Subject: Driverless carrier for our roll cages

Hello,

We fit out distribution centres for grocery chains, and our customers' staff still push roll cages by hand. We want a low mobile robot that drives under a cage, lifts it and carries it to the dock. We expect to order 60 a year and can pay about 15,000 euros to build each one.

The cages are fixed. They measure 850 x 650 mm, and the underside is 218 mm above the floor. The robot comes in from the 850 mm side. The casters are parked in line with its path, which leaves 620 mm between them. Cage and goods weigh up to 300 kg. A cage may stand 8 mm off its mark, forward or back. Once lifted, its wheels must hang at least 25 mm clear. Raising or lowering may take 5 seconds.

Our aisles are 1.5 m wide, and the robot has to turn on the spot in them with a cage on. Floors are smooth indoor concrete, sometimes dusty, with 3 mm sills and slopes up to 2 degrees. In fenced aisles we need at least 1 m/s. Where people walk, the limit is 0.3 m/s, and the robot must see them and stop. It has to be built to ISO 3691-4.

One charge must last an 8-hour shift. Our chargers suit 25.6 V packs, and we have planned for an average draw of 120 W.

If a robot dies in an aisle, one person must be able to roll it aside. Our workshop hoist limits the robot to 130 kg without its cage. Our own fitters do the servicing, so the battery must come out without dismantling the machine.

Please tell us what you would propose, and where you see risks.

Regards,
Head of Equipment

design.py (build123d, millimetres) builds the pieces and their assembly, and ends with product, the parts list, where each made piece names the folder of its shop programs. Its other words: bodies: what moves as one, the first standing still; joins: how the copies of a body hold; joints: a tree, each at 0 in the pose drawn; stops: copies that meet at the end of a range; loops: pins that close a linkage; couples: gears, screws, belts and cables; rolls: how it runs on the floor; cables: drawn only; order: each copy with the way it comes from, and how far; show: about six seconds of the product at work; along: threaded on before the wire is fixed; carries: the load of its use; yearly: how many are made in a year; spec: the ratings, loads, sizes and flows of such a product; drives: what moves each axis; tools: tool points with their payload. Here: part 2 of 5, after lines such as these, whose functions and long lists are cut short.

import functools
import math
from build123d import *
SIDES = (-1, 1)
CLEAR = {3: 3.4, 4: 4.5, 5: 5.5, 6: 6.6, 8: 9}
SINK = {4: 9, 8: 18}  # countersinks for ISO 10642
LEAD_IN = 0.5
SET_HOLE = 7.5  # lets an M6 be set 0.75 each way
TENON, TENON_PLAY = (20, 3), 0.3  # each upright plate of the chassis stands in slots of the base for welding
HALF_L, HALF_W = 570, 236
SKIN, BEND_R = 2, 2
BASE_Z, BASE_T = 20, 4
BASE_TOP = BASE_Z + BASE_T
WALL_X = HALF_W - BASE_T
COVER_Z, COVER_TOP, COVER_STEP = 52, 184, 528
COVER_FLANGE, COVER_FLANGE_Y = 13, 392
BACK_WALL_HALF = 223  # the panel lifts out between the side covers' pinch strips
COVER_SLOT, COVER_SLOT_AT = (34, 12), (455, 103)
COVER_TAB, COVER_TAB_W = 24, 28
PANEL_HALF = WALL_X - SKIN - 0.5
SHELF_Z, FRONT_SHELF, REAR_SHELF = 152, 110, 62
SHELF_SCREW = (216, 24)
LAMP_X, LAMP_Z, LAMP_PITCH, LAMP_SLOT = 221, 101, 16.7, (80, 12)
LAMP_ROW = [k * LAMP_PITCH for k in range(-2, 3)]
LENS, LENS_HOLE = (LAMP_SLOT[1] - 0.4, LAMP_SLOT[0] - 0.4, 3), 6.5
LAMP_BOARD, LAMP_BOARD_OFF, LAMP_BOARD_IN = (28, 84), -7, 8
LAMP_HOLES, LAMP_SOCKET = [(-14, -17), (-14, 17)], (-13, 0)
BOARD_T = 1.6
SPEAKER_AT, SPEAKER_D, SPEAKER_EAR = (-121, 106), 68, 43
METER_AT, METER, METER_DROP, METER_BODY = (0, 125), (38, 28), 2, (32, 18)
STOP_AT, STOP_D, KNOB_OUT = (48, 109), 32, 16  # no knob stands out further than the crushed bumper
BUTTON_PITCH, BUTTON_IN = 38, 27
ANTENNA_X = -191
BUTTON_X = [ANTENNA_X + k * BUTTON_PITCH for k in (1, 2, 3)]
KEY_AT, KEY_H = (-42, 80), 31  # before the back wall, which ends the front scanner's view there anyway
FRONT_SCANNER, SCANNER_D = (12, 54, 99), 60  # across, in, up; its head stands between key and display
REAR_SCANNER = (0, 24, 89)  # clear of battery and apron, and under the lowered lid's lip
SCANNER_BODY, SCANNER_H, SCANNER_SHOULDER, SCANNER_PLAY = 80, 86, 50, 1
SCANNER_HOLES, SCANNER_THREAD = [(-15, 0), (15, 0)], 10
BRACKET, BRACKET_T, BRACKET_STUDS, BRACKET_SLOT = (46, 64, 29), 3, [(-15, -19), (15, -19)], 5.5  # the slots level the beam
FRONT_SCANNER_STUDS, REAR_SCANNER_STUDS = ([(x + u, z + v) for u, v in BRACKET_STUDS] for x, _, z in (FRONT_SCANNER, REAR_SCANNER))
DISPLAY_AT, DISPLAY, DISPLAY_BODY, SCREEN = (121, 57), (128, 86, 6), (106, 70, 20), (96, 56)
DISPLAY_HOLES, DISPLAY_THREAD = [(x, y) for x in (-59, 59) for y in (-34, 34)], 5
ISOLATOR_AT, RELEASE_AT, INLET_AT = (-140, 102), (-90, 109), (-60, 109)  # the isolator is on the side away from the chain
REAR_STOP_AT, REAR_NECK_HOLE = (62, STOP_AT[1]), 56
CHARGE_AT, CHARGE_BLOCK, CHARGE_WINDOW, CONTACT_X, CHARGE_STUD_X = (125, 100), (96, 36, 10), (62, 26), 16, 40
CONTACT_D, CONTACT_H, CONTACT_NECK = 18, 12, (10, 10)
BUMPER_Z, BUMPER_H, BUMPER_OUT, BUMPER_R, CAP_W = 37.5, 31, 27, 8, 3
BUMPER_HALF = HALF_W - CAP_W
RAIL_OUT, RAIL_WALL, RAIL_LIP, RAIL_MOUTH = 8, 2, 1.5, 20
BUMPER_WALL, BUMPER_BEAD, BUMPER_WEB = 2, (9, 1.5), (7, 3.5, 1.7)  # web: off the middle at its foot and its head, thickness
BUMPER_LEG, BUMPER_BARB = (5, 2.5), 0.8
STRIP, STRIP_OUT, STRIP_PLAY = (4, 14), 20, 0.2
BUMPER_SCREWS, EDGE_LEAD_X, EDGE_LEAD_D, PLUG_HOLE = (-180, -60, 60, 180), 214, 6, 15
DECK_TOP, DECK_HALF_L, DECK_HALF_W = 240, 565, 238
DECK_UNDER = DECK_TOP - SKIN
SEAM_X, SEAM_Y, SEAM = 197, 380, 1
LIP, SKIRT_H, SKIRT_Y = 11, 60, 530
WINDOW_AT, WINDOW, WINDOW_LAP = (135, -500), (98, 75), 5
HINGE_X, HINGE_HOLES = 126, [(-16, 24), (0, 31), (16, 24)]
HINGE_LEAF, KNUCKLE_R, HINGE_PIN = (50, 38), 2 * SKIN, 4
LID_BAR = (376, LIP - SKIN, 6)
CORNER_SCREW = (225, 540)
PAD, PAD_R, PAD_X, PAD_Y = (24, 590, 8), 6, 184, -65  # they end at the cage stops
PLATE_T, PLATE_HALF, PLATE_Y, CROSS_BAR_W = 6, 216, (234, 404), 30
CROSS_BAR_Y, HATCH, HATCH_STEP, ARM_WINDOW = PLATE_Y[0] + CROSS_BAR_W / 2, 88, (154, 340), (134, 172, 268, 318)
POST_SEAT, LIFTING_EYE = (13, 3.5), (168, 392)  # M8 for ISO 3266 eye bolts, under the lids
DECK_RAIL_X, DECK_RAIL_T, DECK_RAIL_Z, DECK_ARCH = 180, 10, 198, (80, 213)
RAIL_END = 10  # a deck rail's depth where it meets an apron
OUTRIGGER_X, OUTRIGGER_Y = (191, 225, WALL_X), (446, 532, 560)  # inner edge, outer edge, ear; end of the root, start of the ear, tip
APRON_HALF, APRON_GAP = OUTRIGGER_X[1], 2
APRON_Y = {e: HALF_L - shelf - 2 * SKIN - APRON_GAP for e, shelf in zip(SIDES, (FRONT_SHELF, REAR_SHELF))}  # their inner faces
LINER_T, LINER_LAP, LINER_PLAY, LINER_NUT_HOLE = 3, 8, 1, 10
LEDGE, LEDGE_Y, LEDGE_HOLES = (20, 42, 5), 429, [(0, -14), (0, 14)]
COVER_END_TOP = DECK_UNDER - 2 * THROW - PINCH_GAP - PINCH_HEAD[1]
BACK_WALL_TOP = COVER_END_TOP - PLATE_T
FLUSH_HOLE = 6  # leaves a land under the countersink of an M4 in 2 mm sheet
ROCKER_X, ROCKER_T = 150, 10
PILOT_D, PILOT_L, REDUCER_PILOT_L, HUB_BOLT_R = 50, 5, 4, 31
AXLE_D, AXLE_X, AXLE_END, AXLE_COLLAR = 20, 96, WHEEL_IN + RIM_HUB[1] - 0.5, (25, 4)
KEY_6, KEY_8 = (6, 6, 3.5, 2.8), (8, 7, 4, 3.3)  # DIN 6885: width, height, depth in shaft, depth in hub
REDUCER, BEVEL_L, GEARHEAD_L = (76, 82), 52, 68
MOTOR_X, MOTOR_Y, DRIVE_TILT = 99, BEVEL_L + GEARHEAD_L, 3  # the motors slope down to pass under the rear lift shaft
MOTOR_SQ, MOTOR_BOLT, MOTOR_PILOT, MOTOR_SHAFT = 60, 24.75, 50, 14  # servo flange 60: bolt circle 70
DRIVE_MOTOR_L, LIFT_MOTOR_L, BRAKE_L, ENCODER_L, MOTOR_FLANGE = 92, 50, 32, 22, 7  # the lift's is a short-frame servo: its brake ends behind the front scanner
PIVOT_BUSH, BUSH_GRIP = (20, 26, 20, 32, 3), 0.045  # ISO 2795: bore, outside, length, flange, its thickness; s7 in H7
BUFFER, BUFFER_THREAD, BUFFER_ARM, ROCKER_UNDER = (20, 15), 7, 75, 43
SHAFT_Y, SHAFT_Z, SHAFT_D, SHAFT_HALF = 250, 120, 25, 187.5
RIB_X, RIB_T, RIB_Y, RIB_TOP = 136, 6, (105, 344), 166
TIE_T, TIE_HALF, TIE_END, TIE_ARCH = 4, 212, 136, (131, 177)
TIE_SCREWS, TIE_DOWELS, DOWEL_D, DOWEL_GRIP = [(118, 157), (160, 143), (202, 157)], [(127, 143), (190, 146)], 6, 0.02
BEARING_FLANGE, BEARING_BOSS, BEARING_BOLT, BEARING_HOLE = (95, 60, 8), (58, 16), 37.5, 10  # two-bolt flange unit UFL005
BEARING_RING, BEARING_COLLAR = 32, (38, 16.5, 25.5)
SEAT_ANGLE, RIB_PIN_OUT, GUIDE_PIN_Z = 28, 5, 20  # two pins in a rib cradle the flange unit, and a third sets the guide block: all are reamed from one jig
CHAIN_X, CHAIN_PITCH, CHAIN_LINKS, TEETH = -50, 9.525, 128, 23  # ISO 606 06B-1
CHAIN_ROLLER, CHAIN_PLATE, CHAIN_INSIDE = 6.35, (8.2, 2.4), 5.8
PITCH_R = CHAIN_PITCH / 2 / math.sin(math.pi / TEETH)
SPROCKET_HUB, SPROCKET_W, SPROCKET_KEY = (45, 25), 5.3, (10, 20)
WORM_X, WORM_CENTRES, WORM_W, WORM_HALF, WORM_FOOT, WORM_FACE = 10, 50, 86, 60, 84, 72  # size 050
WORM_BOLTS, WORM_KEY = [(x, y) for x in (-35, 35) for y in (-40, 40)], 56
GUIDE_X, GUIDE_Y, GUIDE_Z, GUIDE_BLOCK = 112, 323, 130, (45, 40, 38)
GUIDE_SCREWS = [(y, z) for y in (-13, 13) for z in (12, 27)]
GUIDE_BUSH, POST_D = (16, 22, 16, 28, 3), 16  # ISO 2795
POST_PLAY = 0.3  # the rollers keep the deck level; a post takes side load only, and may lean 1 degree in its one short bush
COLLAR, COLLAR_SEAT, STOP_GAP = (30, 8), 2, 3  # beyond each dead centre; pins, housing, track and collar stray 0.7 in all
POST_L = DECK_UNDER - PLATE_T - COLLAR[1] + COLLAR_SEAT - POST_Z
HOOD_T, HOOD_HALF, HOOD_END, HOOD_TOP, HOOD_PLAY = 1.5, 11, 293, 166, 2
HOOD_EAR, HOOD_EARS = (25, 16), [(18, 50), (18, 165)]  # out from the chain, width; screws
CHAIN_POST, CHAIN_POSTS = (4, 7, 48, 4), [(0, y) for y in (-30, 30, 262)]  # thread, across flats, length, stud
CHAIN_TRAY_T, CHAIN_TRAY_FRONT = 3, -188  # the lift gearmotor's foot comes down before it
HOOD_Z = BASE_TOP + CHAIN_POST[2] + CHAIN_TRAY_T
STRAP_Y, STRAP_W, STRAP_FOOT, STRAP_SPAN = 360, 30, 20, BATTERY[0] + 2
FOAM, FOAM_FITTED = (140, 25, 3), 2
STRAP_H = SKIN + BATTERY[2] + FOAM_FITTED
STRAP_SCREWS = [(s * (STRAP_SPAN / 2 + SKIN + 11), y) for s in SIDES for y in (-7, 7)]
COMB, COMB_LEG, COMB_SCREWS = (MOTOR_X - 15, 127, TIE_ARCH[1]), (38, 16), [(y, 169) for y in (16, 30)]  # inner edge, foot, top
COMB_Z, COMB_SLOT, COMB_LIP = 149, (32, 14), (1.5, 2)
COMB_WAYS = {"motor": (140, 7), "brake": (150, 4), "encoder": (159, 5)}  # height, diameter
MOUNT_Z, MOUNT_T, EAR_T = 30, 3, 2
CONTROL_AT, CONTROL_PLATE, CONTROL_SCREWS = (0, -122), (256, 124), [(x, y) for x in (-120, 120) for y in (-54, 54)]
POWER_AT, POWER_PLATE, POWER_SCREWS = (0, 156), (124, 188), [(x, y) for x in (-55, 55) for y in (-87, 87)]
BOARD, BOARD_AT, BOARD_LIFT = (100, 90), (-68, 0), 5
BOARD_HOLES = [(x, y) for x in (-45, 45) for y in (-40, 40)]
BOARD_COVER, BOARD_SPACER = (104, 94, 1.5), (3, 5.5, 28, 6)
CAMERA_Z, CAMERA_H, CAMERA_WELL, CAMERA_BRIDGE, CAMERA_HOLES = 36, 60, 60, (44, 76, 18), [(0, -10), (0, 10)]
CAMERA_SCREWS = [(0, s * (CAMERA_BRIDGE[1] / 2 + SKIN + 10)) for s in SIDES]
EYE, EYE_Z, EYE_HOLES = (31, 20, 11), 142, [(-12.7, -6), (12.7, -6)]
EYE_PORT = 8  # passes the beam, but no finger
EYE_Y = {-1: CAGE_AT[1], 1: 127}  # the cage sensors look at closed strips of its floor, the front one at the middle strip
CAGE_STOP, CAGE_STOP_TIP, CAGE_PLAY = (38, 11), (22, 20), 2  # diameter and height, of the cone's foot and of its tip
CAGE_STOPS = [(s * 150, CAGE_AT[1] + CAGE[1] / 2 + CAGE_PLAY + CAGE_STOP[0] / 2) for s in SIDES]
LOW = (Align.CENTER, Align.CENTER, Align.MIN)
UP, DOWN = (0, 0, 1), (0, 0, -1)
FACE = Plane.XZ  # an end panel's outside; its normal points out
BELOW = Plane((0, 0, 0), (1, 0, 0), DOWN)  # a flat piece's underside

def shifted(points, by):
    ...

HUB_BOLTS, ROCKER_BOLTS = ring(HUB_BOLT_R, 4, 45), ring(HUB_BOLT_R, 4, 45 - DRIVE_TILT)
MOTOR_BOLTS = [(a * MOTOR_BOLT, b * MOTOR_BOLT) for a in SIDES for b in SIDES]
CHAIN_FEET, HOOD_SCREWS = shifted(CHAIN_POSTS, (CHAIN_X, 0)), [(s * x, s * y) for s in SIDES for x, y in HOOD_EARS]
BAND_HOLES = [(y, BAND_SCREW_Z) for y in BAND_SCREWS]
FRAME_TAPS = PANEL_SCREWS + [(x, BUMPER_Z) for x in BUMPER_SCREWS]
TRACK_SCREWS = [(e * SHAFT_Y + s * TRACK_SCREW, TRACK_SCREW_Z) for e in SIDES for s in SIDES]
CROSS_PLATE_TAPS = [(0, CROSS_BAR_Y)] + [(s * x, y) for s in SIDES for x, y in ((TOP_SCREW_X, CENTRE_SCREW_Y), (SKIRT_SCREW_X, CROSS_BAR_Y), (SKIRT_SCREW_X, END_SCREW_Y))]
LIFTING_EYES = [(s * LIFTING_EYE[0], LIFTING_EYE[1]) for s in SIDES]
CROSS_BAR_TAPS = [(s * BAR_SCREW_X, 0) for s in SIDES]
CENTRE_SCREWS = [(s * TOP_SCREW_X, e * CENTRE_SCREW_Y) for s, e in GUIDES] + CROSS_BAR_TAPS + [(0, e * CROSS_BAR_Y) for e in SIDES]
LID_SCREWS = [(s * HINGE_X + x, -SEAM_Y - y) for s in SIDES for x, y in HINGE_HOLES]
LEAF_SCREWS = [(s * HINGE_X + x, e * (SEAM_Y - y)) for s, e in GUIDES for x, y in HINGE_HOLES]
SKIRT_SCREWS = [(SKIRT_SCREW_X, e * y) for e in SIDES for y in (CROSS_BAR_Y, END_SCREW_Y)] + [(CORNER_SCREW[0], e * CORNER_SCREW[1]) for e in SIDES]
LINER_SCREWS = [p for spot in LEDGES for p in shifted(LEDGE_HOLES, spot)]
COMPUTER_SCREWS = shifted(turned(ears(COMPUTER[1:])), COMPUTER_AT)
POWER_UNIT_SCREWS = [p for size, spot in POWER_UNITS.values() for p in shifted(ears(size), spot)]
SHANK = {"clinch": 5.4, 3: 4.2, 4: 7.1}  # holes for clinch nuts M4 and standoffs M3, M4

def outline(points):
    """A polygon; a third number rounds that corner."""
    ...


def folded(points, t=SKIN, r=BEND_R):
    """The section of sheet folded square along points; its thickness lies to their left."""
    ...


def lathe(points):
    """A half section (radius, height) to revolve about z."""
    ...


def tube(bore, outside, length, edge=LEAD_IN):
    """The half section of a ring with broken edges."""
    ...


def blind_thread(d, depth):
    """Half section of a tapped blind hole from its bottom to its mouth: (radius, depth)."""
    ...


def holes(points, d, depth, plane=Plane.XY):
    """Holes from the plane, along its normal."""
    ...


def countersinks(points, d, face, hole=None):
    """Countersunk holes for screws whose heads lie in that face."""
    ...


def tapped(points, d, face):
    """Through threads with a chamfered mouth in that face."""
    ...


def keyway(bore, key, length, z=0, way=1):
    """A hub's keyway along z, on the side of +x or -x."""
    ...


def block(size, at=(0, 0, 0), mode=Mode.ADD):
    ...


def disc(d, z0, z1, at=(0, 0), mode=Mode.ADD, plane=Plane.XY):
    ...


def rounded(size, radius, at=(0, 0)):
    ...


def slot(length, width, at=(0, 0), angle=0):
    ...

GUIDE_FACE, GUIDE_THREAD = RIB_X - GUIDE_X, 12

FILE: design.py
GUIDE_PIN_HOLE = (DOWEL_D + DOWEL_GRIP, RIB_PIN_OUT + 2, 1.8)  # diameter, depth, drill point


def make_guide_block():
    with BuildPart() as part:
        block(GUIDE_BLOCK, (GUIDE_FACE - GUIDE_BLOCK[0] / 2, 0, 0))
        holes([(0, 0)], GUIDE_BUSH[1], GUIDE_BLOCK[2])
        chamfer(part.edges().filter_by(GeomType.CIRCLE), LEAD_IN)
        for y, z in GUIDE_SCREWS:
            revolve(Plane((GUIDE_FACE, y, z), (0, 1, 0), UP) * outline(blind_thread(6, GUIDE_THREAD) + [(0, 0)]), Axis((0, y, z), (1, 0, 0)), mode=Mode.SUBTRACT)
        d, depth, point = GUIDE_PIN_HOLE
        revolve(Plane((GUIDE_FACE, 0, GUIDE_PIN_Z), (0, 1, 0), UP) * outline([(0, depth + point), (d / 2, depth), (d / 2, 0), (0, 0)]), Axis((0, 0, GUIDE_PIN_Z), (1, 0, 0)), mode=Mode.SUBTRACT)
    return part.part


POST_THREAD = 15


def post_section():
    r, c = (POST_D - POST_PLAY) / 2, LEAD_IN
    return [(r - c, 0), (r, c), (r, POST_L - c), (r - c, POST_L)]


def make_guide_post():
    thread = blind_thread(6, POST_THREAD)
    with BuildPart() as part:
        revolve(lathe(thread + post_section() + [(r, POST_L - z) for r, z in thread[::-1]]), Axis.Z)
    return part.part


def collar_section():
    r, t, seat, c = COLLAR[0] / 2, COLLAR[1], (POST_D - POST_PLAY) / 2 + 0.05, LEAD_IN
    return [(CLEAR[6] / 2, 0), (r, 0), (r, t - c), (r - c, t), (seat + 0.3, t), (seat, t - 0.3), (seat, t - COLLAR_SEAT), (CLEAR[6] / 2, t - COLLAR_SEAT)]


def make_stop_collar():
    with BuildPart() as part:
        revolve(lathe(collar_section()), Axis.Z)
    return part.part


def make_chain_tray():
    """The floor of the chain case: the harness crosses under it."""
    (reach, wide), half = HOOD_EAR, HOOD_HALF + 1
    side = [p for _, y in HOOD_EARS for p in ((half, y - wide / 2, 2), (reach, y - wide / 2, 3), (reach, y + wide / 2, 3), (half, y + wide / 2, 2))]
    with BuildPart() as part:
        extrude(outline([(half, CHAIN_TRAY_FRONT, 3), *side, (half, HOOD_END, 3), (-half, HOOD_END, 3), *[(-x, -y, r) for x, y, r in side], (-half, CHAIN_TRAY_FRONT, 3)]), CHAIN_TRAY_T)
        holes(HOOD_SCREWS, SHANK["clinch"], CHAIN_TRAY_T)
        countersinks(CHAIN_POSTS, 4, Plane.XY.offset(CHAIN_TRAY_T), CLEAR[5])
    return part.part


def make_chain_hood():
    """One side, one end and half the top of the chain case; two are welded together. The chain runs in x = 0."""
    (reach, wide), t = HOOD_EAR, HOOD_T
    relief = 2 * t + 1
    foot, eaves, end = HOOD_Z + LEAD_IN, HOOD_TOP - relief, HOOD_END - relief
    wall = Plane.YZ.offset(HOOD_HALF - t)
    with BuildPart() as part:
        extrude(wall * outline([(-HOOD_END, foot), (end, foot), (end, eaves), (-HOOD_END, eaves)]), t)
        for e, d in zip(SIDES, (SHAFT_D, SPROCKET_HUB[0])):
            width = d + 2 * HOOD_PLAY
            extrude(wall * slot(2 * (SHAFT_Z - HOOD_Z) + width, width, (e * SHAFT_Y, HOOD_Z), 90), t, mode=Mode.SUBTRACT)
        extrude(Plane.XZ * folded([(HOOD_HALF, eaves), (HOOD_HALF, HOOD_TOP), (0, HOOD_TOP)], t, t), end, both=True)
        extrude(Plane.XY.offset(foot) * folded([(HOOD_HALF, end), (HOOD_HALF, HOOD_END), (t - HOOD_HALF, HOOD_END)], t, t), eaves - foot)
        for _, y in HOOD_EARS:
            block((2 * reach, wide + 4, relief), (0, y, HOOD_Z), Mode.SUBTRACT)
            extrude(Plane.XZ.offset(-y) * folded([(HOOD_HALF - t, HOOD_Z + relief), (HOOD_HALF - t, HOOD_Z), (reach, HOOD_Z)], t, t), wide / 2, both=True)
        holes(HOOD_EARS, CLEAR[4], t, Plane.XY.offset(HOOD_Z))
    return part.part


# Deck: the lime pieces have their top face on z = 0

def make_deck_rail():
    """Runs from apron to apron."""
    seat, (arch, crown) = DECK_UNDER - PLATE_T, DECK_ARCH
    front, rear = ([(e * (PLATE_Y[0] - 0.5), DECK_UNDER), (e * (PLATE_Y[0] - 0.5), seat), (e * APRON_Y[e], seat), (e * APRON_Y[e], seat - RAIL_END),
                    (e * (GUIDE_Y - 20), DECK_RAIL_Z, 30), (e * (arch + 100), DECK_RAIL_Z, 30), (e * arch, crown, 30)] for e in SIDES)
    with BuildPart() as part:
        extrude(outline(rear + front[::-1]), DECK_RAIL_T)
        holes(TRACK_SCREWS, 8, DECK_RAIL_T)
    return part.part


def make_outrigger():
    """Lies flat on a deck rail's end, and carries lid and skirt out to the corner. Lowered, it stays a finger's 25 (ISO 13854) from the shelf and all on it.
    Its thread is chamfered on both faces, so that it serves either side."""
    (inner, outer, ear), (root, step, tip), (x, y) = OUTRIGGER_X, OUTRIGGER_Y, CORNER_SCREW
    with BuildPart() as part:
        extrude(outline([(DECK_RAIL_X, PLATE_Y[1]), (outer, PLATE_Y[1], 6), (outer, step, 2), (ear, step, 3), (ear, tip, 3), (inner, tip, 3), (inner, root, 4), (DECK_RAIL_X, root, 3)]), PLATE_T)
        tapped([(x, y)], 4, Plane.XY.offset(PLATE_T))
        tapped([(x, -y)], 4, BELOW)
    return part.part


POST_SCREWS = [(s * GUIDE_X, GUIDE_Y) for s in SIDES]


def make_cross_plate():
    """Open between its arms, so that battery and lift motor are reached with the top off."""
    (near, far), (step_x, step_y), (inner, outer, front, back) = PLATE_Y, HATCH_STEP, ARM_WINDOW
    half = [(PLATE_HALF, near, 4), (PLATE_HALF, far, 4), (step_x, far, 4), (step_x, step_y, 4), (HATCH, step_y, 4), (HATCH, near + CROSS_BAR_W, 10)]
    with BuildPart() as part:
        extrude(outline(half + [(-x, *rest) for x, *rest in half[::-1]]), PLATE_T)
        for s in SIDES:
            extrude(rounded((outer - inner, back - front), 8, (s * (inner + outer) / 2, (front + back) / 2)), PLATE_T, mode=Mode.SUBTRACT)
        holes(POST_SCREWS, SET_HOLE, PLATE_T)
        holes(POST_SCREWS, *POST_SEAT, Plane.XY.offset(PLATE_T - POST_SEAT[1]))
        tapped(CROSS_PLATE_TAPS, 4, Plane.XY.offset(PLATE_T))
        holes(LIFTING_EYES + CAGE_STOPS, 8, PLATE_T)
    return part.part


def make_cross_bar():
    with BuildPart() as part:
        block((2 * DECK_RAIL_X, CROSS_BAR_W, PLATE_T))
        tapped(CROSS_BAR_TAPS, 4, Plane.XY.offset(PLATE_T))
    return part.part


def make_apron():
    """Hangs across the deck rails' ends behind the end panel's back wall: it carries the lid, and keeps fingers out from under the raised deck."""
    seat, step = DECK_UNDER - PLATE_T, OUTRIGGER_X[0] - TENON_PLAY
    half = [(APRON_HALF, DECK_TOP - SKIRT_H, 3), (APRON_HALF, seat), (step, seat), (step, DECK_UNDER)]
    with BuildPart() as part:
        extrude(outline(half + [(-x, *rest) for x, *rest in half[::-1]]), SKIN)
    return part.part


def liner(end):
    """A fixed guard under a lid, from behind the hinges to the apron: an open lid bares nothing of the lift. The hinges' nuts dip into holes too small for a finger."""
    near, step, far = SEAM_Y - LINER_LAP, PLATE_Y[1] + LINER_PLAY, APRON_Y[end] - LINER_PLAY
    narrow, wide = HATCH_STEP[0] - LINER_PLAY, DECK_RAIL_X - LINER_PLAY
    half = [(narrow, near, 2), (narrow, step, 4), (wide, step, 2), (wide, far, 2)]
    with BuildPart() as part:
        extrude(outline(half + [(-x, *rest) for x, *rest in half[::-1]]), LINER_T)
        holes(LINER_SCREWS, CLEAR[4], LINER_T)
        holes([(x, -y) for x, y in LID_SCREWS], LINER_NUT_HOLE, LINER_T)
    return part.part


def make_front_liner():
    return liner(-1)


def make_rear_liner():
    return liner(1)


def make_liner_ledge():
    with BuildPart() as part:
        extrude(rounded(LEDGE, 2), LEDGE[2])
        holes(LEDGE_HOLES, 4, LEDGE[2])
    return part.part


def cage_stop_section():
    (foot, shoulder), (tip, high) = CAGE_STOP, CAGE_STOP_TIP
    return [(CLEAR[8] / 2, 0), (foot / 2, 0), (foot / 2, shoulder), (tip / 2, high), (SINK[8] / 2, high), (CLEAR[8] / 2, high - (SINK[8] - CLEAR[8]) / 2)]


def make_cage_stop():
    """Passes under the cage with the deck down. Rising, its cone moves a cage that stands up to 10 too far aft, and then keeps it well ahead of the rockers' pivots."""
    with BuildPart() as part:
        revolve(lathe(cage_stop_section()), Axis.Z)
    return part.part


def knuckle_notches(*ends):
    for end in ends:
        for s in SIDES:
            block((HINGE_LEAF[0] + 2, 2 * KNUCKLE_R + 2, SKIN), (s * HINGE_X, end * SEAM_Y, -SKIN), Mode.SUBTRACT)


def make_centre_top():
    with BuildPart() as part:
        extrude(rounded((2 * SEAM_X - SEAM, 2 * SEAM_Y - SEAM), 1), -SKIN)
        holes([(e * (RIB_X - EYE[2] / 2), EYE_Y[e]) for e in SIDES], EYE_PORT, SKIN, Plane.XY.offset(-SKIN))
        holes(CAGE_STOPS, CLEAR[8], SKIN, Plane.XY.offset(-SKIN))
        knuckle_notches(*SIDES)
        countersinks(CENTRE_SCREWS + LEAF_SCREWS, 4, Plane.XY, FLUSH_HOLE)
    return part.part


def make_rear_top():
    """A hinged lid that lies on the outriggers by its weight: it rides up on a hand under the sinking deck, and the front one is lifted to reach the key."""
    with BuildPart() as part:
        extrude(Plane.YZ * folded([(-SEAM_Y - SEAM / 2, 0), (-DECK_HALF_L, 0), (-DECK_HALF_L, -LIP)]), SEAM_X - SEAM / 2, both=True)
        knuckle_notches(-1)
        countersinks(LID_SCREWS, 4, Plane.XY, FLUSH_HOLE)
    return part.part


def make_front_top():
    with BuildPart() as part:
        add(make_rear_top())
        extrude(rounded(WINDOW, 2, WINDOW_AT), -SKIN, mode=Mode.SUBTRACT)
    return part.part


def make_skirt():
    inner, relief = SEAM_X + SEAM / 2, BEND_R + SKIN + 0.5
    end = DECK_HALF_L - relief
    half = [(end, 1), (end, -LIP, 1), (SKIRT_Y, -LIP, 2), (SKIRT_Y, -SKIRT_H, 6)]
    with BuildPart() as part:
        extrude(Plane.XZ * folded([(DECK_HALF_W, -SKIRT_H), (DECK_HALF_W, 0), (inner, 0)]), end, both=True)
        extrude(Plane.YZ * outline(half + [(-y, *rest) for y, *rest in half[::-1]]), DECK_HALF_W, mode=Mode.INTERSECT)
        extrude(Plane.YZ.offset(inner) * folded([(DECK_HALF_L, -LIP), (DECK_HALF_L, 0), (-DECK_HALF_L, 0), (-DECK_HALF_L, -LIP)]), DECK_HALF_W - relief - inner)
        countersinks(SKIRT_SCREWS, 4, Plane.XY, FLUSH_HOLE)
    return part.part


def make_lid_bar():
    """Stiffens a lid's lip against a foot."""
    with BuildPart() as part:
        block(LID_BAR)
    return part.part


def make_window():
    with BuildPart() as part:
        extrude(rounded([side + 2 * WINDOW_LAP for side in WINDOW], 3), SKIN)
    return part.part


def make_grip_pad():
    with BuildPart() as part:
        extrude(rounded(PAD, PAD_R), PAD[2])
    return part.part


# Covers: an end panel's outside is y = 0, a side cover's x = 0

def make_side_cover():
    tab_top, tab_y = SHELF_Z - SKIN, HALF_L - SHELF_SCREW[1]
    bend = BEND_R + SKIN
    half = [(HALF_L, COVER_Z, 1), (HALF_L, SHELF_Z - bend - 1, 1), (tab_y + COVER_TAB_W / 2 + SKIN, SHELF_Z - bend - 1), (tab_y + COVER_TAB_W / 2 + SKIN, tab_top - bend - 2),
            (tab_y - COVER_TAB_W / 2 - SKIN, tab_top - bend - 2), (tab_y - COVER_TAB_W / 2 - SKIN, SHELF_Z), (COVER_STEP, SHELF_Z), (COVER_STEP, COVER_END_TOP, 1)]
    with BuildPart() as part:
        extrude(Plane.YZ * outline(half + [(-y, *rest) for y, *rest in half[::-1]]), -SKIN)
        extrude(Plane.XZ * folded([(0, COVER_END_TOP), (0, COVER_TOP), (-COVER_FLANGE, COVER_TOP)]), COVER_FLANGE_Y, both=True)
        for e in SIDES:
            extrude(Plane.XZ.offset(e * tab_y) * folded([(0, tab_top - bend - 2), (0, tab_top), (-COVER_TAB, tab_top)]), COVER_TAB_W / 2, both=True)
            extrude(Plane.YZ * rounded(COVER_SLOT[::-1], 3, (e * COVER_SLOT_AT[0], COVER_SLOT_AT[1])), -SKIN, mode=Mode.SUBTRACT)
        holes([(SHELF_SCREW[0] - WALL_X, e * tab_y) for e in SIDES], SHANK["clinch"], SKIN, Plane.XY.offset(tab_top - SKIN))
        holes(BAND_HOLES, CLEAR[4], SKIN, Plane.YZ.offset(-SKIN))
    return part.part


INSIDE, UNDER_SHELF = FACE.offset(-SKIN), Plane.XY.offset(SHELF_Z - SKIN)
SPEAKER_STUDS = [(SPEAKER_AT[0] + s * SPEAKER_EAR, SPEAKER_AT[1]) for s in SIDES]
CHARGE_STUDS = [(CHARGE_AT[0] + s * CHARGE_STUD_X, CHARGE_AT[1]) for s in SIDES]
SHELF_SCREWS = [(s * SHELF_SCREW[0], SHELF_SCREW[1]) for s in SIDES]


def end_panel(shelf, stop, studs):
    """Face, shelf and back wall in one sheet, with what both ends have."""
    with BuildPart() as part:
        extrude(Plane.YZ * folded([(shelf, BACK_WALL_TOP), (shelf, SHELF_Z), (0, SHELF_Z), (0, BASE_Z)]), PANEL_HALF, both=True)
        holes(FRAME_TAPS, CLEAR[4], SKIN, INSIDE)
        holes([(EDGE_LEAD_X, BUMPER_Z)], PLUG_HOLE, SKIN, INSIDE)
        holes([stop], 22.3, SKIN, INSIDE)  # IEC 60947-5-1, 22 mm
        holes(studs, 4, SKIN, INSIDE)
        for s in SIDES:
            extrude(INSIDE * slot(*LAMP_SLOT, (s * LAMP_X, LAMP_Z), 90), SKIN, mode=Mode.SUBTRACT)
        holes(SHELF_SCREWS, CLEAR[4], SKIN, UNDER_SHELF)
        for s in SIDES:
            block((2 * (PANEL_HALF - BACK_WALL_HALF), 2 * (BEND_R + SKIN), BACK_WALL_TOP), (s * PANEL_HALF, shelf, 0), Mode.SUBTRACT)
    return part.part


def make_front_panel():
    with BuildPart() as part:
        add(end_panel(FRONT_SHELF, STOP_AT, FRONT_SCANNER_STUDS))
        holes([FRONT_SCANNER[:2]], SCANNER_D + 2 * SCANNER_PLAY, SKIN, UNDER_SHELF)
        holes([SPEAKER_AT], SPEAKER_D, SKIN, INSIDE)
        holes(SPEAKER_STUDS, 4, SKIN, INSIDE)
        extrude(INSIDE * rounded([side + 0.4 for side in METER_BODY], 0.5, METER_AT), SKIN, mode=Mode.SUBTRACT)
        holes([(x, BUTTON_IN) for x in (ANTENNA_X, *BUTTON_X)] + [KEY_AT], 16.2, SKIN, UNDER_SHELF)  # IEC 60947-5-1, 16 mm
        extrude(UNDER_SHELF * rounded([side + 1 for side in DISPLAY_BODY[:2]], 1, DISPLAY_AT), SKIN, mode=Mode.SUBTRACT)
        holes(shifted(DISPLAY_HOLES, DISPLAY_AT), CLEAR[3], SKIN, UNDER_SHELF)
    return part.part

def make_rear_panel():
    """Its scanner slides in through a notch in face and shelf; the nose stays behind the crushed bumper."""
    x, y, z = REAR_SCANNER
    with BuildPart() as part:
        add(end_panel(REAR_SHELF, REAR_STOP_AT, REAR_SCANNER_STUDS))
        extrude(Plane.XY.offset(z - SCANNER_PLAY) * rounded((SCANNER_BODY + 2 * SCANNER_PLAY, 2 * y), 3, (x, 0)), SCANNER_H, mode=Mode.SUBTRACT)
        holes([(x, y)], REAR_NECK_HOLE, SKIN, UNDER_SHELF)
        holes([ISOLATOR_AT, INLET_AT], 22.3, SKIN, INSIDE)
        holes([RELEASE_AT], 16.2, SKIN, INSIDE)
        extrude(INSIDE * slot(*CHARGE_WINDOW, CHARGE_AT), SKIN, mode=Mode.SUBTRACT)
        holes(CHARGE_STUDS, 4, SKIN, INSIDE)
    return part.part


def make_scanner_bracket():
    """Its seat is z = 0, with a pair of holes for each end's scanner."""
    (wide, reach, drop), t = BRACKET, BRACKET_T
    with BuildPart() as part:
        extrude(Plane.YZ * folded([(reach, 0), (SKIN, 0), (SKIN, -drop)], t, t), wide / 2, both=True)
        for _, y, _ in (FRONT_SCANNER, REAR_SCANNER):
            holes(shifted(SCANNER_HOLES, (0, y)), CLEAR[5], t, Plane.XY.offset(-t))
        for spot in BRACKET_STUDS:
            extrude(INSIDE * slot(BRACKET_SLOT, CLEAR[4], spot, 90), -t, mode=Mode.SUBTRACT)
    return part.part


def make_lamp_lens():
    with BuildPart() as part:
        extrude(slot(LENS[1], LENS[0], angle=90), LENS[2])
        holes([(0, z) for z in LAMP_ROW], LENS_HOLE, LENS[2])
    return part.part


def make_lamp_board():
    with BuildPart() as part:
        extrude(rounded(LAMP_BOARD, 1, (LAMP_BOARD_OFF, 0)), BOARD_T)
        holes(LAMP_HOLES, 3.2, BOARD_T)
        holes([(s * 1.27, z) for z in LAMP_ROW for s in SIDES], 0.9, BOARD_T)
    return part.part


def make_control_board():
    with BuildPart() as part:
        extrude(rounded(BOARD, 2), BOARD_T)
        holes(BOARD_HOLES, 3.2, BOARD_T)
    return part.part


def make_board_cover():
    """A roof over the control board."""
    with BuildPart() as part:
        extrude(rounded(BOARD_COVER, 4), BOARD_COVER[2])
        holes(BOARD_HOLES, CLEAR[3], BOARD_COVER[2])
    return part.part


def make_contact_block():
    with BuildPart() as part:
        extrude(rounded(CHARGE_BLOCK, 4), CHARGE_BLOCK[2])
        holes([(s * CONTACT_X, 0) for s in SIDES], CONTACT_NECK[0] + 0.2, CHARGE_BLOCK[2])
        holes([(s * CHARGE_STUD_X, 0) for s in SIDES], CLEAR[4], CHARGE_BLOCK[2])
    return part.part


CONTACT_THREAD = 12


def contact_section():
    head, neck, end = CONTACT_D / 2, CONTACT_NECK[0] / 2, CONTACT_H + CONTACT_NECK[1]
    return [(0, 0), (head - 1, 0), (head, 1), (head, CONTACT_H), (neck, CONTACT_H), (neck, end - LEAD_IN), (neck - LEAD_IN, end)]


def make_charge_contact():
    end = CONTACT_H + CONTACT_NECK[1]
    with BuildPart() as part:
        revolve(lathe(contact_section() + [(r, end - z) for r, z in blind_thread(6, CONTACT_THREAD)[::-1]]), Axis.Z)
    return part.part


# Bumpers: sections are (out from the panel, up from the middle)

def mirrored(half):
    return half + [(u, -v, *rest) for u, v, *rest in half[::-1]]


BUMPER_RAIL_SECTION = mirrored([(0, BUMPER_H / 2), (RAIL_OUT, BUMPER_H / 2), (RAIL_OUT, RAIL_MOUTH / 2), (RAIL_OUT - RAIL_LIP, RAIL_MOUTH / 2),
                                (RAIL_OUT - RAIL_LIP, BUMPER_H / 2 - RAIL_WALL), (RAIL_WALL, BUMPER_H / 2 - RAIL_WALL)])
BUMPER_FACE = BUMPER_OUT - BUMPER_BEAD[1]


def bumper_section():
    """Two barbed legs clip into the rail. A bead over the switch strip stands foremost, and closes it in the first 1.5 of travel."""
    neck, lip, tip, bead = RAIL_MOUTH / 2 - 0.2, RAIL_OUT - RAIL_LIP, RAIL_OUT - BUMPER_LEG[0], BUMPER_BEAD[0] / 2
    inside, barb = neck - BUMPER_LEG[1], RAIL_MOUTH / 2 + BUMPER_BARB
    return mirrored([(RAIL_OUT, inside), (tip, inside), (tip, neck - LEAD_IN), (lip - LEAD_IN, barb), (lip, barb), (lip, neck), (RAIL_OUT, neck), (RAIL_OUT, BUMPER_H / 2),
                     (BUMPER_FACE, BUMPER_H / 2, BUMPER_R), (BUMPER_FACE, bead + BUMPER_BEAD[1]), (BUMPER_OUT, bead)])


def bumper_hollows():
    """The strip's chamber, and three hollows behind it: their two webs fold after the switch has closed, for 6 of overtravel."""
    (foot, head, web), back, front = BUMPER_WEB, RAIL_OUT + BUMPER_WALL, STRIP_OUT - BUMPER_WALL
    chamber, top = STRIP[1] / 2 + STRIP_PLAY, BUMPER_H / 2 - BUMPER_WALL
    side = [(back, foot + web), (front, head + web), (front, chamber + BUMPER_WALL), (STRIP_OUT + 3, chamber + BUMPER_WALL), (STRIP_OUT - 1, top), (back, top)]
    return [mirrored([(STRIP_OUT, chamber), (STRIP_OUT + STRIP[0] + STRIP_PLAY, chamber)]), mirrored([(back, foot), (front, head)]), side, [(u, -v) for u, v in side]]


def make_bumper_rail():
    with BuildPart() as part:
        extrude(outline(BUMPER_RAIL_SECTION), BUMPER_HALF, both=True)
        holes([(0, x) for x in BUMPER_SCREWS], CLEAR[4], RAIL_WALL, Plane.YZ)
        holes([(0, EDGE_LEAD_X)], PLUG_HOLE, RAIL_WALL, Plane.YZ)
    return part.part


def make_bumper():
    with BuildPart() as part:
        extrude(outline(bumper_section()), BUMPER_HALF, both=True)
        for hollow in bumper_hollows():
            extrude(outline(hollow), BUMPER_HALF, both=True, mode=Mode.SUBTRACT)
        holes([(0, EDGE_LEAD_X)], EDGE_LEAD_D, STRIP_OUT, Plane.YZ)
    return part.part


def make_bumper_cap():
    """Soft sheet that seals the profile's end and folds with it; it stays behind the bead."""
    with BuildPart() as part:
        extrude(outline(mirrored([(LEAD_IN, BUMPER_H / 2), (BUMPER_FACE, BUMPER_H / 2, BUMPER_R)])), CAP_W)
    return part.part


# Mounts for the electrics

def hat(inside, height, foot):
    """The section of a strap over something, with a foot at each end."""
    half = inside / 2
    return folded([(-half - SKIN - foot, 0), (-half, 0), (-half, height), (half, height), (half, 0), (half + SKIN + foot, 0)])


def make_battery_strap():
    with BuildPart() as part:
        extrude(Plane.XZ * hat(STRAP_SPAN, STRAP_H, STRAP_FOOT), STRAP_W / 2, both=True)
        holes(STRAP_SCREWS, CLEAR[4], SKIN)
    return part.part


def make_cable_comb():
    """Stands in from a rib tie, whose inner face is x = 0, and holds a drive's cables before they cross to the rocker."""
    (edge, foot, top), (leg, leg_h), face = COMB, COMB_LEG, RIB_X + RIB_T
    relief = -BEND_R - 2 * SKIN
    with BuildPart() as part:
        extrude(Plane.XY.offset(top - leg_h) * folded([(relief, -SKIN / 2), (0, -SKIN / 2), (0, leg)]), leg_h)
        extrude(Plane.XZ * outline([(relief, top), (edge - face, top, 6), (edge - face, foot, 6), (MOTOR_X - face + 15, foot, 6), (relief, top - leg_h)]), SKIN / 2, both=True)
        extrude(Plane.XZ * slot(*COMB_SLOT, (MOTOR_X - face, COMB_Z), 90), SKIN, both=True, mode=Mode.SUBTRACT)
        holes(COMB_SCREWS, CLEAR[4], SKIN, Plane.YZ.offset(-SKIN))
    return part.part


def make_camera_bridge():
    width, span, foot = CAMERA_BRIDGE
    height = CAMERA_Z + CAMERA_H - BASE_TOP
    with BuildPart() as part:
        extrude(Plane.YZ * hat(span, height, foot), width / 2, both=True)
        holes(CAMERA_SCREWS, CLEAR[4], SKIN)
        holes(CAMERA_HOLES, CLEAR[3], SKIN, Plane.XY.offset(height))
    return part.part


def make_control_plate():
    with BuildPart() as part:
        extrude(rounded(CONTROL_PLATE, 4), MOUNT_T)
        holes(CONTROL_SCREWS, CLEAR[4], MOUNT_T)
        holes(COMPUTER_SCREWS, SHANK["clinch"], MOUNT_T)
        holes(shifted(BOARD_HOLES, BOARD_AT), SHANK[3], MOUNT_T)
    return part.part


def make_power_plate():
    with BuildPart() as part:
        extrude(rounded(POWER_PLATE, 4), MOUNT_T)
        holes(POWER_SCREWS, CLEAR[4], MOUNT_T)
        holes(POWER_UNIT_SCREWS, SHANK["clinch"], MOUNT_T)
    return part.part


# Standard parts

HEADS = {"ISO4762": {3: (5.5, 3), 4: (7, 4), 5: (8.5, 5), 6: (10, 6), 8: (13, 8)}, "ISO7380": {3: (5.7, 1.65), 4: (7.6, 2.2), 6: (10.5, 3.3)}}
HEX_KEY = {"ISO4762": {3: 2.5, 4: 3, 5: 4, 6: 5, 8: 6}, "ISO7380": {3: 2, 4: 2.5, 6: 4}, "ISO10642": {4: 2.5, 8: 5}, "ISO4026": {6: 3}}
SCREWS = {  # all in the drives, the lift and the rockers go in with medium threadlocker
    "Band screw": ("ISO10642", 4, 10), "Top screw": ("ISO10642", 4, 8), "Post screw": ("ISO7380", 6, 20), "Wheel screw": ("ISO10642", 8, 20), "Worm screw": ("ISO10642", 8, 25),
    "Panel screw": ("ISO7380", 4, 6), "Shelf screw": ("ISO7380", 4, 8), "Bumper screw": ("ISO7380", 4, 8), "Hinge screw": ("ISO10642", 4, 8),
    "Lamp screw": ("ISO7380", 3, 6), "Board screw": ("ISO7380", 3, 6), "Display screw": ("ISO7380", 3, 6), "Scanner screw": ("ISO4762", 5, 12), "Camera screw": ("ISO4762", 3, 6),
    "Eye screw": ("ISO4762", 3, 16), "Foot screw": ("ISO4762", 4, 6), "Unit screw": ("ISO4762", 4, 8), "Plate screw": ("ISO4762", 4, 8),
    "Strap screw": ("ISO4762", 4, 6), "Guard screw": ("ISO7380", 4, 6), "Fuse screw": ("ISO4762", 6, 25), "Keeper screw": ("ISO4762", 5, 10), "Motor screw": ("ISO4762", 5, 16),
    "Hub screw": ("ISO4762", 6, 30), "Housing screw": ("ISO4762", 8, 25), "Guide screw": ("ISO4762", 6, 16), "Collar screw": ("ISO4762", 6, 16), "Gear foot screw": ("ISO7380", 6, 16),
    "Contact screw": ("ISO4762", 6, 12), "Tie screw": ("ISO7380", 6, 10), "Buffer screw": ("ISO7380", 6, 10), "Comb screw": ("ISO7380", 4, 6), "Bearing screw": ("ISO4026", 6, 6),
    "Caster screw": ("ISO4762", 8, 12), "Track screw": ("ISO4762", 8, 20), "Crank screw": ("ISO4026", 6, 10), "Sprocket screw": ("ISO4026", 6, 10),
    "Liner screw": ("ISO7380", 4, 8), "Hood screw": ("ISO7380", 4, 6), "Tray screw": ("ISO10642", 4, 10), "Rocker stop screw": ("ISO4762", 8, 40), "Cage stop screw": ("ISO10642", 8, 30),
}


@functools.cache
def make_screw(standard, d, length):
    r, c = d / 2, min(0.12 * d, 0.6)
    shank = [(0, -length), (r - c, -length), (r, c - length)]
    if standard == "ISO10642":
        top, head = 0, [(r, -0.62 * d), (1.12 * d, 0), (0, 0)]
    elif standard == "ISO4026":
        top, head = 0, [(r, 0), (0, 0)]
    else:
        wide, top = HEADS[standard][d]
        head = [(r, 0), (wide / 2, 0), (wide / 2, top, (0.85 if standard == "ISO7380" else 0.1) * top), (0, top)]
    with BuildPart() as part:
        revolve(lathe(shank + head), Axis.Z)
        with BuildSketch(Plane.XY.offset(top)):
            RegularPolygon(HEX_KEY[standard][d] / 2, 6, major_radius=False)
        extrude(amount=-0.42 * d, mode=Mode.SUBTRACT)
    return part.part


def screw(name):
    return make_screw(*SCREWS[name])


def make_nut(d, across, height, collar=0):
    with BuildPart() as part:
        with BuildSketch():
            RegularPolygon(across / 2, 6, major_radius=False)
        extrude(amount=height)
        disc(across - 0.5, 0, height + collar)
        holes([(0, 0)], d, height + collar)
    return part.part


def make_ring(bore, outside, length):
    with BuildPart() as part:
        disc(outside, 0, length)
        holes([(0, 0)], bore, length)
    return part.part


def make_clinch_nut():
    with BuildPart() as part:
        disc(7.9, 0, 2)
        disc(SHANK["clinch"], -0.9, 0)
        disc(4, -0.9, 2, mode=Mode.SUBTRACT)
    return part.part


def make_stud(length):
    with BuildPart() as part:
        disc(4, 0, length)
        chamfer(part.edges().sort_by(Axis.Z)[-1], 0.48)
    return part.part


def make_bearing_ring(size, inner):
    bore, land, outside, width = size
    with BuildPart() as part:
        revolve(tube(bore, land, width, 0.3) if inner else tube(land + 0.1, outside, width, 0.3), Axis.Z)
    return part.part


def make_flange_housing():
    """With the self-aligning outer ring; its mounting face is z = 0."""
    long, wide, t = BEARING_FLANGE
    big, small = wide / 2, long / 2 - BEARING_BOLT
    lean = math.asin((big - small) / BEARING_BOLT)
    flank = [(x + r * math.sin(lean), r * math.cos(lean)) for x, r in ((0, big), (BEARING_BOLT, small))]
    bolts = [(s * BEARING_BOLT, 0) for s in SIDES]
    with BuildPart() as part:
        extrude(outline(mirrored([(-x, y) for x, y in flank[::-1]] + flank)), t)
        disc(wide, 0, t)
        for spot in bolts:
            disc(2 * small, 0, t, spot)
        disc(BEARING_BOSS[0], t, BEARING_BOSS[1])
        holes([(0, 0)], BEARING_RING + 0.1, BEARING_BOSS[1])
        holes(bolts, BEARING_HOLE, t)
    return part.part


BEARING_SCREW = sum(BEARING_COLLAR[1:]) / 2


def make_bearing_insert():
    """The inner ring with its locking collar."""
    with BuildPart() as part:
        disc(BEARING_RING, 1, BEARING_COLLAR[1])
        disc(*BEARING_COLLAR)
        holes([(0, 0)], SHAFT_D + 0.02, BEARING_COLLAR[2])
        holes([(0, BEARING_SCREW)], 6, BEARING_COLLAR[0], Plane.XZ)
    return part.part


def make_dowel():
    with BuildPart() as part:
        disc(DOWEL_D, 0, RIB_T + TIE_T)
        chamfer(part.edges().filter_by(GeomType.CIRCLE), 0.6)
    return part.part


def hexagon(across, start, end, plane=Plane.XY):
    with BuildSketch(plane.offset(start)) as sketch:
        RegularPolygon(across / 2, 6, major_radius=False)
    extrude(sketch.sketch, end - start)


def make_hexagon_spacer(d, across, length, stud):
    with BuildPart() as part:
        hexagon(across, 0, length)
        disc(d, -stud, 0)
        disc(d, length - 2 * d, length, mode=Mode.SUBTRACT)
    return part.part


def make_hinge_leaf(way):
    """The pin lies along x, level with the deck's top. The fixed leaf lies toward +y, with the pin and the outer knuckles."""
    long, wide = HINGE_LEAF
    knuckles = [(-long / 2, -long / 4), (long / 4, long / 2)] if way > 0 else [(0.1 - long / 4, long / 4 - 0.1)]
    root = KNUCKLE_R + 0.5
    with BuildPart() as part:
        block((long, wide - root, SKIN), (0, way * (wide + root) / 2, -KNUCKLE_R))
        for start, end in knuckles:
            block((end - start, root, SKIN), ((start + end) / 2, way * root / 2, -KNUCKLE_R))
            disc(2 * KNUCKLE_R, start, end, plane=Plane.YZ)
        if way > 0:
            disc(HINGE_PIN, -long / 2, long / 2, plane=Plane.YZ)
        else:
            disc(HINGE_PIN + 0.1, -long / 2, long / 2, mode=Mode.SUBTRACT, plane=Plane.YZ)
        holes([(x, way * y) for x, y in HINGE_HOLES], 5, SKIN, Plane.XY.offset(-KNUCKLE_R))
    return part.part


def make_bush(size):
    bore, outside, length, flange, t = size
    r = (outside + BUSH_GRIP) / 2
    with BuildPart() as part:
        revolve(lathe([(bore / 2, t), (flange / 2, t), (flange / 2, 0), (r, 0), (r, t - length + LEAD_IN), (r - LEAD_IN, t - length), (bore / 2, t - length)]), Axis.Z)
    return part.part


def make_key(key, length):
    """Lies along z, with the floor of its seat on x = 0."""
    with BuildPart() as part:
        extrude(Plane.YZ * slot(length, key[0], angle=90), key[1])
    return part.part


def make_lead_bush():
    """Split: it is put round the lead after the plug has passed."""
    length, r = BASE_T + SKIN + RAIL_WALL, PLUG_HOLE / 2
    with BuildPart() as part:
        revolve(lathe([(1.6, 1.5), (r + 2, 1.5), (r + 2, 0), (r + 0.1, 0), (r + 0.1, -BASE_T), (r - 0.3, -length), (1.6, -length)]), Axis.Z)
    return part.part


def make_comb_grommet():
    """Split, and drawn as fitted: free, its holes are a tenth under the cables."""
    lip, t = COMB_LIP
    with BuildPart() as part:
        extrude(slot(*COMB_SLOT, angle=90), SKIN / 2, both=True)
        for way in SIDES:
            extrude(Plane.XY.offset(way * SKIN / 2) * slot(*[side + 2 * lip for side in COMB_SLOT], angle=90), way * t)
        for z, d in COMB_WAYS.values():
            disc(d, -2 * t, 2 * t, (0, z - COMB_Z), Mode.SUBTRACT)
    return part.part


def make_battery_pad():
    with BuildPart() as part:
        block(FOAM)
    return part.part


def make_led():
    with BuildPart() as part:
        revolve(lathe([(0, 0), (2.9, 0), (2.9, 1), (2.5, 1), (2.5, 8.6, 2.4), (0, 8.6)]), Axis.Z)
        for s in SIDES:
            block((0.5, 0.5, 4), (s * 1.27, 0, -4))
    return part.part


def make_buffer():
    with BuildPart() as part:
        disc(BUFFER[0], 0, BUFFER[1])
        fillet(part.edges().sort_by(Axis.Z)[-1], 2)
        holes([(0, 0)], 6, BUFFER_THREAD)
    return part.part


# Servo motors: the shaft points along z from the flange at z = 0, the motor's and brake's sockets toward +x, the encoder's is in its end

SOCKET = (10, 10, 4)
SOCKET_OUT = MOTOR_SQ / 2 + SOCKET[2]
MOTOR_KEY, BRAKE_SOCKET = (5, 5, 3, 2.3), 8


def motor_section():
    with BuildSketch() as sketch:
        add(rounded((MOTOR_SQ, MOTOR_SQ), 3))
        with Locations([(a * MOTOR_SQ / 2, b * MOTOR_SQ / 2) for a in SIDES for b in SIDES]):
            RectangleRounded(22, 22, 5, mode=Mode.SUBTRACT)
    return sketch.sketch


def motor_socket(z):
    block((SOCKET[2] + 6, SOCKET[1], SOCKET[0]), (SOCKET_OUT - SOCKET[2] / 2 - 3, 0, z - SOCKET[0] / 2))


def make_stator(length):
    with BuildPart() as part:
        extrude(rounded((MOTOR_SQ, MOTOR_SQ), 4), -MOTOR_FLANGE)
        extrude(motor_section(), length, DOWN)
        disc(MOTOR_PILOT - 0.04, 0, 3)
        motor_socket(12 - length)
        holes(MOTOR_BOLTS, CLEAR[5], MOTOR_FLANGE, Plane.XY.offset(-MOTOR_FLANGE))
        disc(MOTOR_SHAFT + 0.1, -length, 3, mode=Mode.SUBTRACT)
        disc(33, 11.9 - length, -11.9, mode=Mode.SUBTRACT)
    return part.part


def make_rotor(length):
    with BuildPart() as part:
        disc(MOTOR_SHAFT, -length - BRAKE_L - 10, 30)
        disc(32, 12 - length, -12)
        block((MOTOR_KEY[1], MOTOR_KEY[0], 20), (MOTOR_SHAFT / 2 - MOTOR_KEY[2] + MOTOR_KEY[1] / 2, 0, 8))
    return part.part


def make_brake():
    with BuildPart() as part:
        extrude(motor_section(), BRAKE_L, DOWN)
        motor_socket(-BRAKE_SOCKET)
        disc(MOTOR_SHAFT + 0.4, -BRAKE_L, 0, mode=Mode.SUBTRACT)
    return part.part


def make_encoder():
    with BuildPart() as part:
        disc(MOTOR_SQ - 6, -ENCODER_L, 0)
        fillet(part.edges().sort_by(Axis.Z)[0], 3)
        block(SOCKET, (0, 0, -ENCODER_L - SOCKET[2]))
        disc(MOTOR_SHAFT + 0.4, -12, 0, mode=Mode.SUBTRACT)
    return part.part


INPUT_D, INPUT_Z = 24, (3.5, 32)


def make_reducer_input():
    with BuildPart() as part:
        disc(INPUT_D, *INPUT_Z)
        holes([(0, 0)], MOTOR_SHAFT, 30.5)
        keyway(MOTOR_SHAFT, MOTOR_KEY, 30.5)
    return part.part


def motor_seat(face):
    """A servo's register, threads and room for the input, behind that face."""
    holes([(0, 0)], MOTOR_PILOT, 3.3, face)
    holes([(0, 0)], INPUT_D + 0.1, INPUT_Z[1] + 0.2, face)
    holes(MOTOR_BOLTS, 5, 12, face)


def planetary_stage(face):
    """The case of a 10:1 stage behind a servo's flange, with room for its planet carrier."""
    extrude(face * rounded((MOTOR_SQ, MOTOR_SQ), 4), 16)
    disc(MOTOR_SQ - 2, 0, GEARHEAD_L, plane=face)
    extrude(face.offset(GEARHEAD_L) * rounded((MOTOR_SQ, MOTOR_SQ), 4), -8)
    motor_seat(face)
    disc(44, INPUT_Z[1] + 0.1, INPUT_Z[1] + 16.6, mode=Mode.SUBTRACT, plane=face)


def planet_carrier(d, end):
    """With the shaft of the next stage on it."""
    with BuildPart() as part:
        disc(43, INPUT_Z[1] + 0.5, INPUT_Z[1] + 16.5)
        disc(d, INPUT_Z[1] + 1, end)
    return part.part


# Drive reducer, a planetary and a bevel stage: its mounting face is z = 0, the motor lies toward +x

MOTOR_OFF = MOTOR_X - ROCKER_X
REDUCER_SEAT = Plane((MOTOR_Y, 0, MOTOR_OFF), (0, 1, 0), (-1, 0, 0))
CROWN_Z, PINION_END = MOTOR_OFF - INPUT_D / 2 - 1, MOTOR_Y - 20


def make_reducer_case():
    side, width = REDUCER
    with BuildPart() as part:
        extrude(rounded((side, side), 10), -width)
        extrude(REDUCER_SEAT.offset(GEARHEAD_L) * rounded((MOTOR_SQ, MOTOR_SQ), 4), BEVEL_L - side / 2 + 8)
        planetary_stage(REDUCER_SEAT)
        disc(PILOT_D - 0.03, 0, REDUCER_PILOT_L)
        disc(35.1, -width, REDUCER_PILOT_L, mode=Mode.SUBTRACT)
        disc(60, CROWN_Z - 8.1, CROWN_Z + 0.1, mode=Mode.SUBTRACT)
        holes(HUB_BOLTS, 6, 14, Plane.XY.offset(-14))
        holes([(0, 0)], INPUT_D + 0.1, PINION_END + 0.2, REDUCER_SEAT)
    return part.part


def make_reducer_pinion():
    return planet_carrier(INPUT_D, PINION_END)


def make_reducer_output():
    with BuildPart() as part:
        disc(35, -REDUCER[1], -0.5)
        disc(58, CROWN_Z - 8, CROWN_Z)
        disc(AXLE_D, -REDUCER[1], 0, mode=Mode.SUBTRACT)
        keyway(AXLE_D, KEY_6, REDUCER[1], -REDUCER[1])
    return part.part


# Lift reducer: the case stands about the middle of its hollow shaft

WORM_WHEEL, WORM_D, WORM_HUB = (76, 20), 22, (40, WORM_W + 6)


def make_worm_case():
    with BuildPart() as part:
        extrude(Plane.YZ * outline([(-WORM_HALF, -WORM_FOOT, 4), (WORM_HALF, -WORM_FOOT, 4), (WORM_HALF, WORM_HALF, 22), (-WORM_HALF, WORM_HALF, 22)]), WORM_W / 2, both=True)
        extrude(Plane.XZ * rounded((MOTOR_SQ + 2, MOTOR_SQ + 2), 4, (0, -WORM_CENTRES)), WORM_FACE)
        with Locations([(x, 0, WORM_HALF - 4) for x in (-24, -12, 0, 12, 24)]):
            Box(6, 2 * WORM_HALF, 4, align=LOW, mode=Mode.SUBTRACT)
        disc(WORM_HUB[0] + 0.1, -WORM_W, WORM_W, mode=Mode.SUBTRACT, plane=Plane.YZ)
        disc(WORM_WHEEL[0] + 1, -WORM_WHEEL[1] / 2 - 0.1, WORM_WHEEL[1] / 2 + 0.1, mode=Mode.SUBTRACT, plane=Plane.YZ)
        disc(WORM_D + 0.1, -50.2, WORM_FACE, (0, -WORM_CENTRES), Mode.SUBTRACT, Plane.XZ)
        holes(WORM_BOLTS, 8, 16, Plane.XY.offset(-WORM_FOOT))
    return part.part


def make_worm_wheel():
    half = WORM_HUB[1] / 2
    with BuildPart() as part:
        disc(WORM_HUB[0], -half, half)
        Cylinder(WORM_WHEEL[0] / 2, WORM_WHEEL[1])
        disc(SHAFT_D + 0.02, -half, half, mode=Mode.SUBTRACT)
        keyway(SHAFT_D, KEY_8, 2 * half, -half)
    return part.part


def make_gearhead_case():
    with BuildPart() as part:
        planetary_stage(Plane.XY)
        disc(WORM_D + 0.1, INPUT_Z[1], GEARHEAD_L, mode=Mode.SUBTRACT)
    return part.part


def make_worm():
    return planet_carrier(WORM_D, GEARHEAD_L + WORM_FACE + 50)


def make_sprocket():
    """The teeth lie about z = 0, the hub toward +z, a tooth gap toward -y."""
    seat, tip, half = CHAIN_ROLLER / 2 + 0.1, PITCH_R + 2, SPROCKET_W / 2
    with BuildPart() as part:
        with BuildSketch(Plane.XY.offset(-half)):
            Circle(tip)
            with PolarLocations(PITCH_R, TEETH, start_angle=-90):
                Circle(seat, mode=Mode.SUBTRACT)
                Polygon((-0.9, -seat + 0.2), (4, -4.5), (4, 4.5), (-0.9, seat - 0.2), align=None, mode=Mode.SUBTRACT)
        extrude(amount=SPROCKET_W)
        disc(SPROCKET_HUB[0], -half, SPROCKET_HUB[1] - half)
        disc(SHAFT_D + 0.02, -half, SPROCKET_HUB[1], mode=Mode.SUBTRACT)
        keyway(SHAFT_D, KEY_8, SPROCKET_HUB[1], -half)
        holes([(0, SPROCKET_SCREW)], 6, SPROCKET_HUB[0], Plane.XZ)
    return part.part


SPROCKET_SCREW = 15
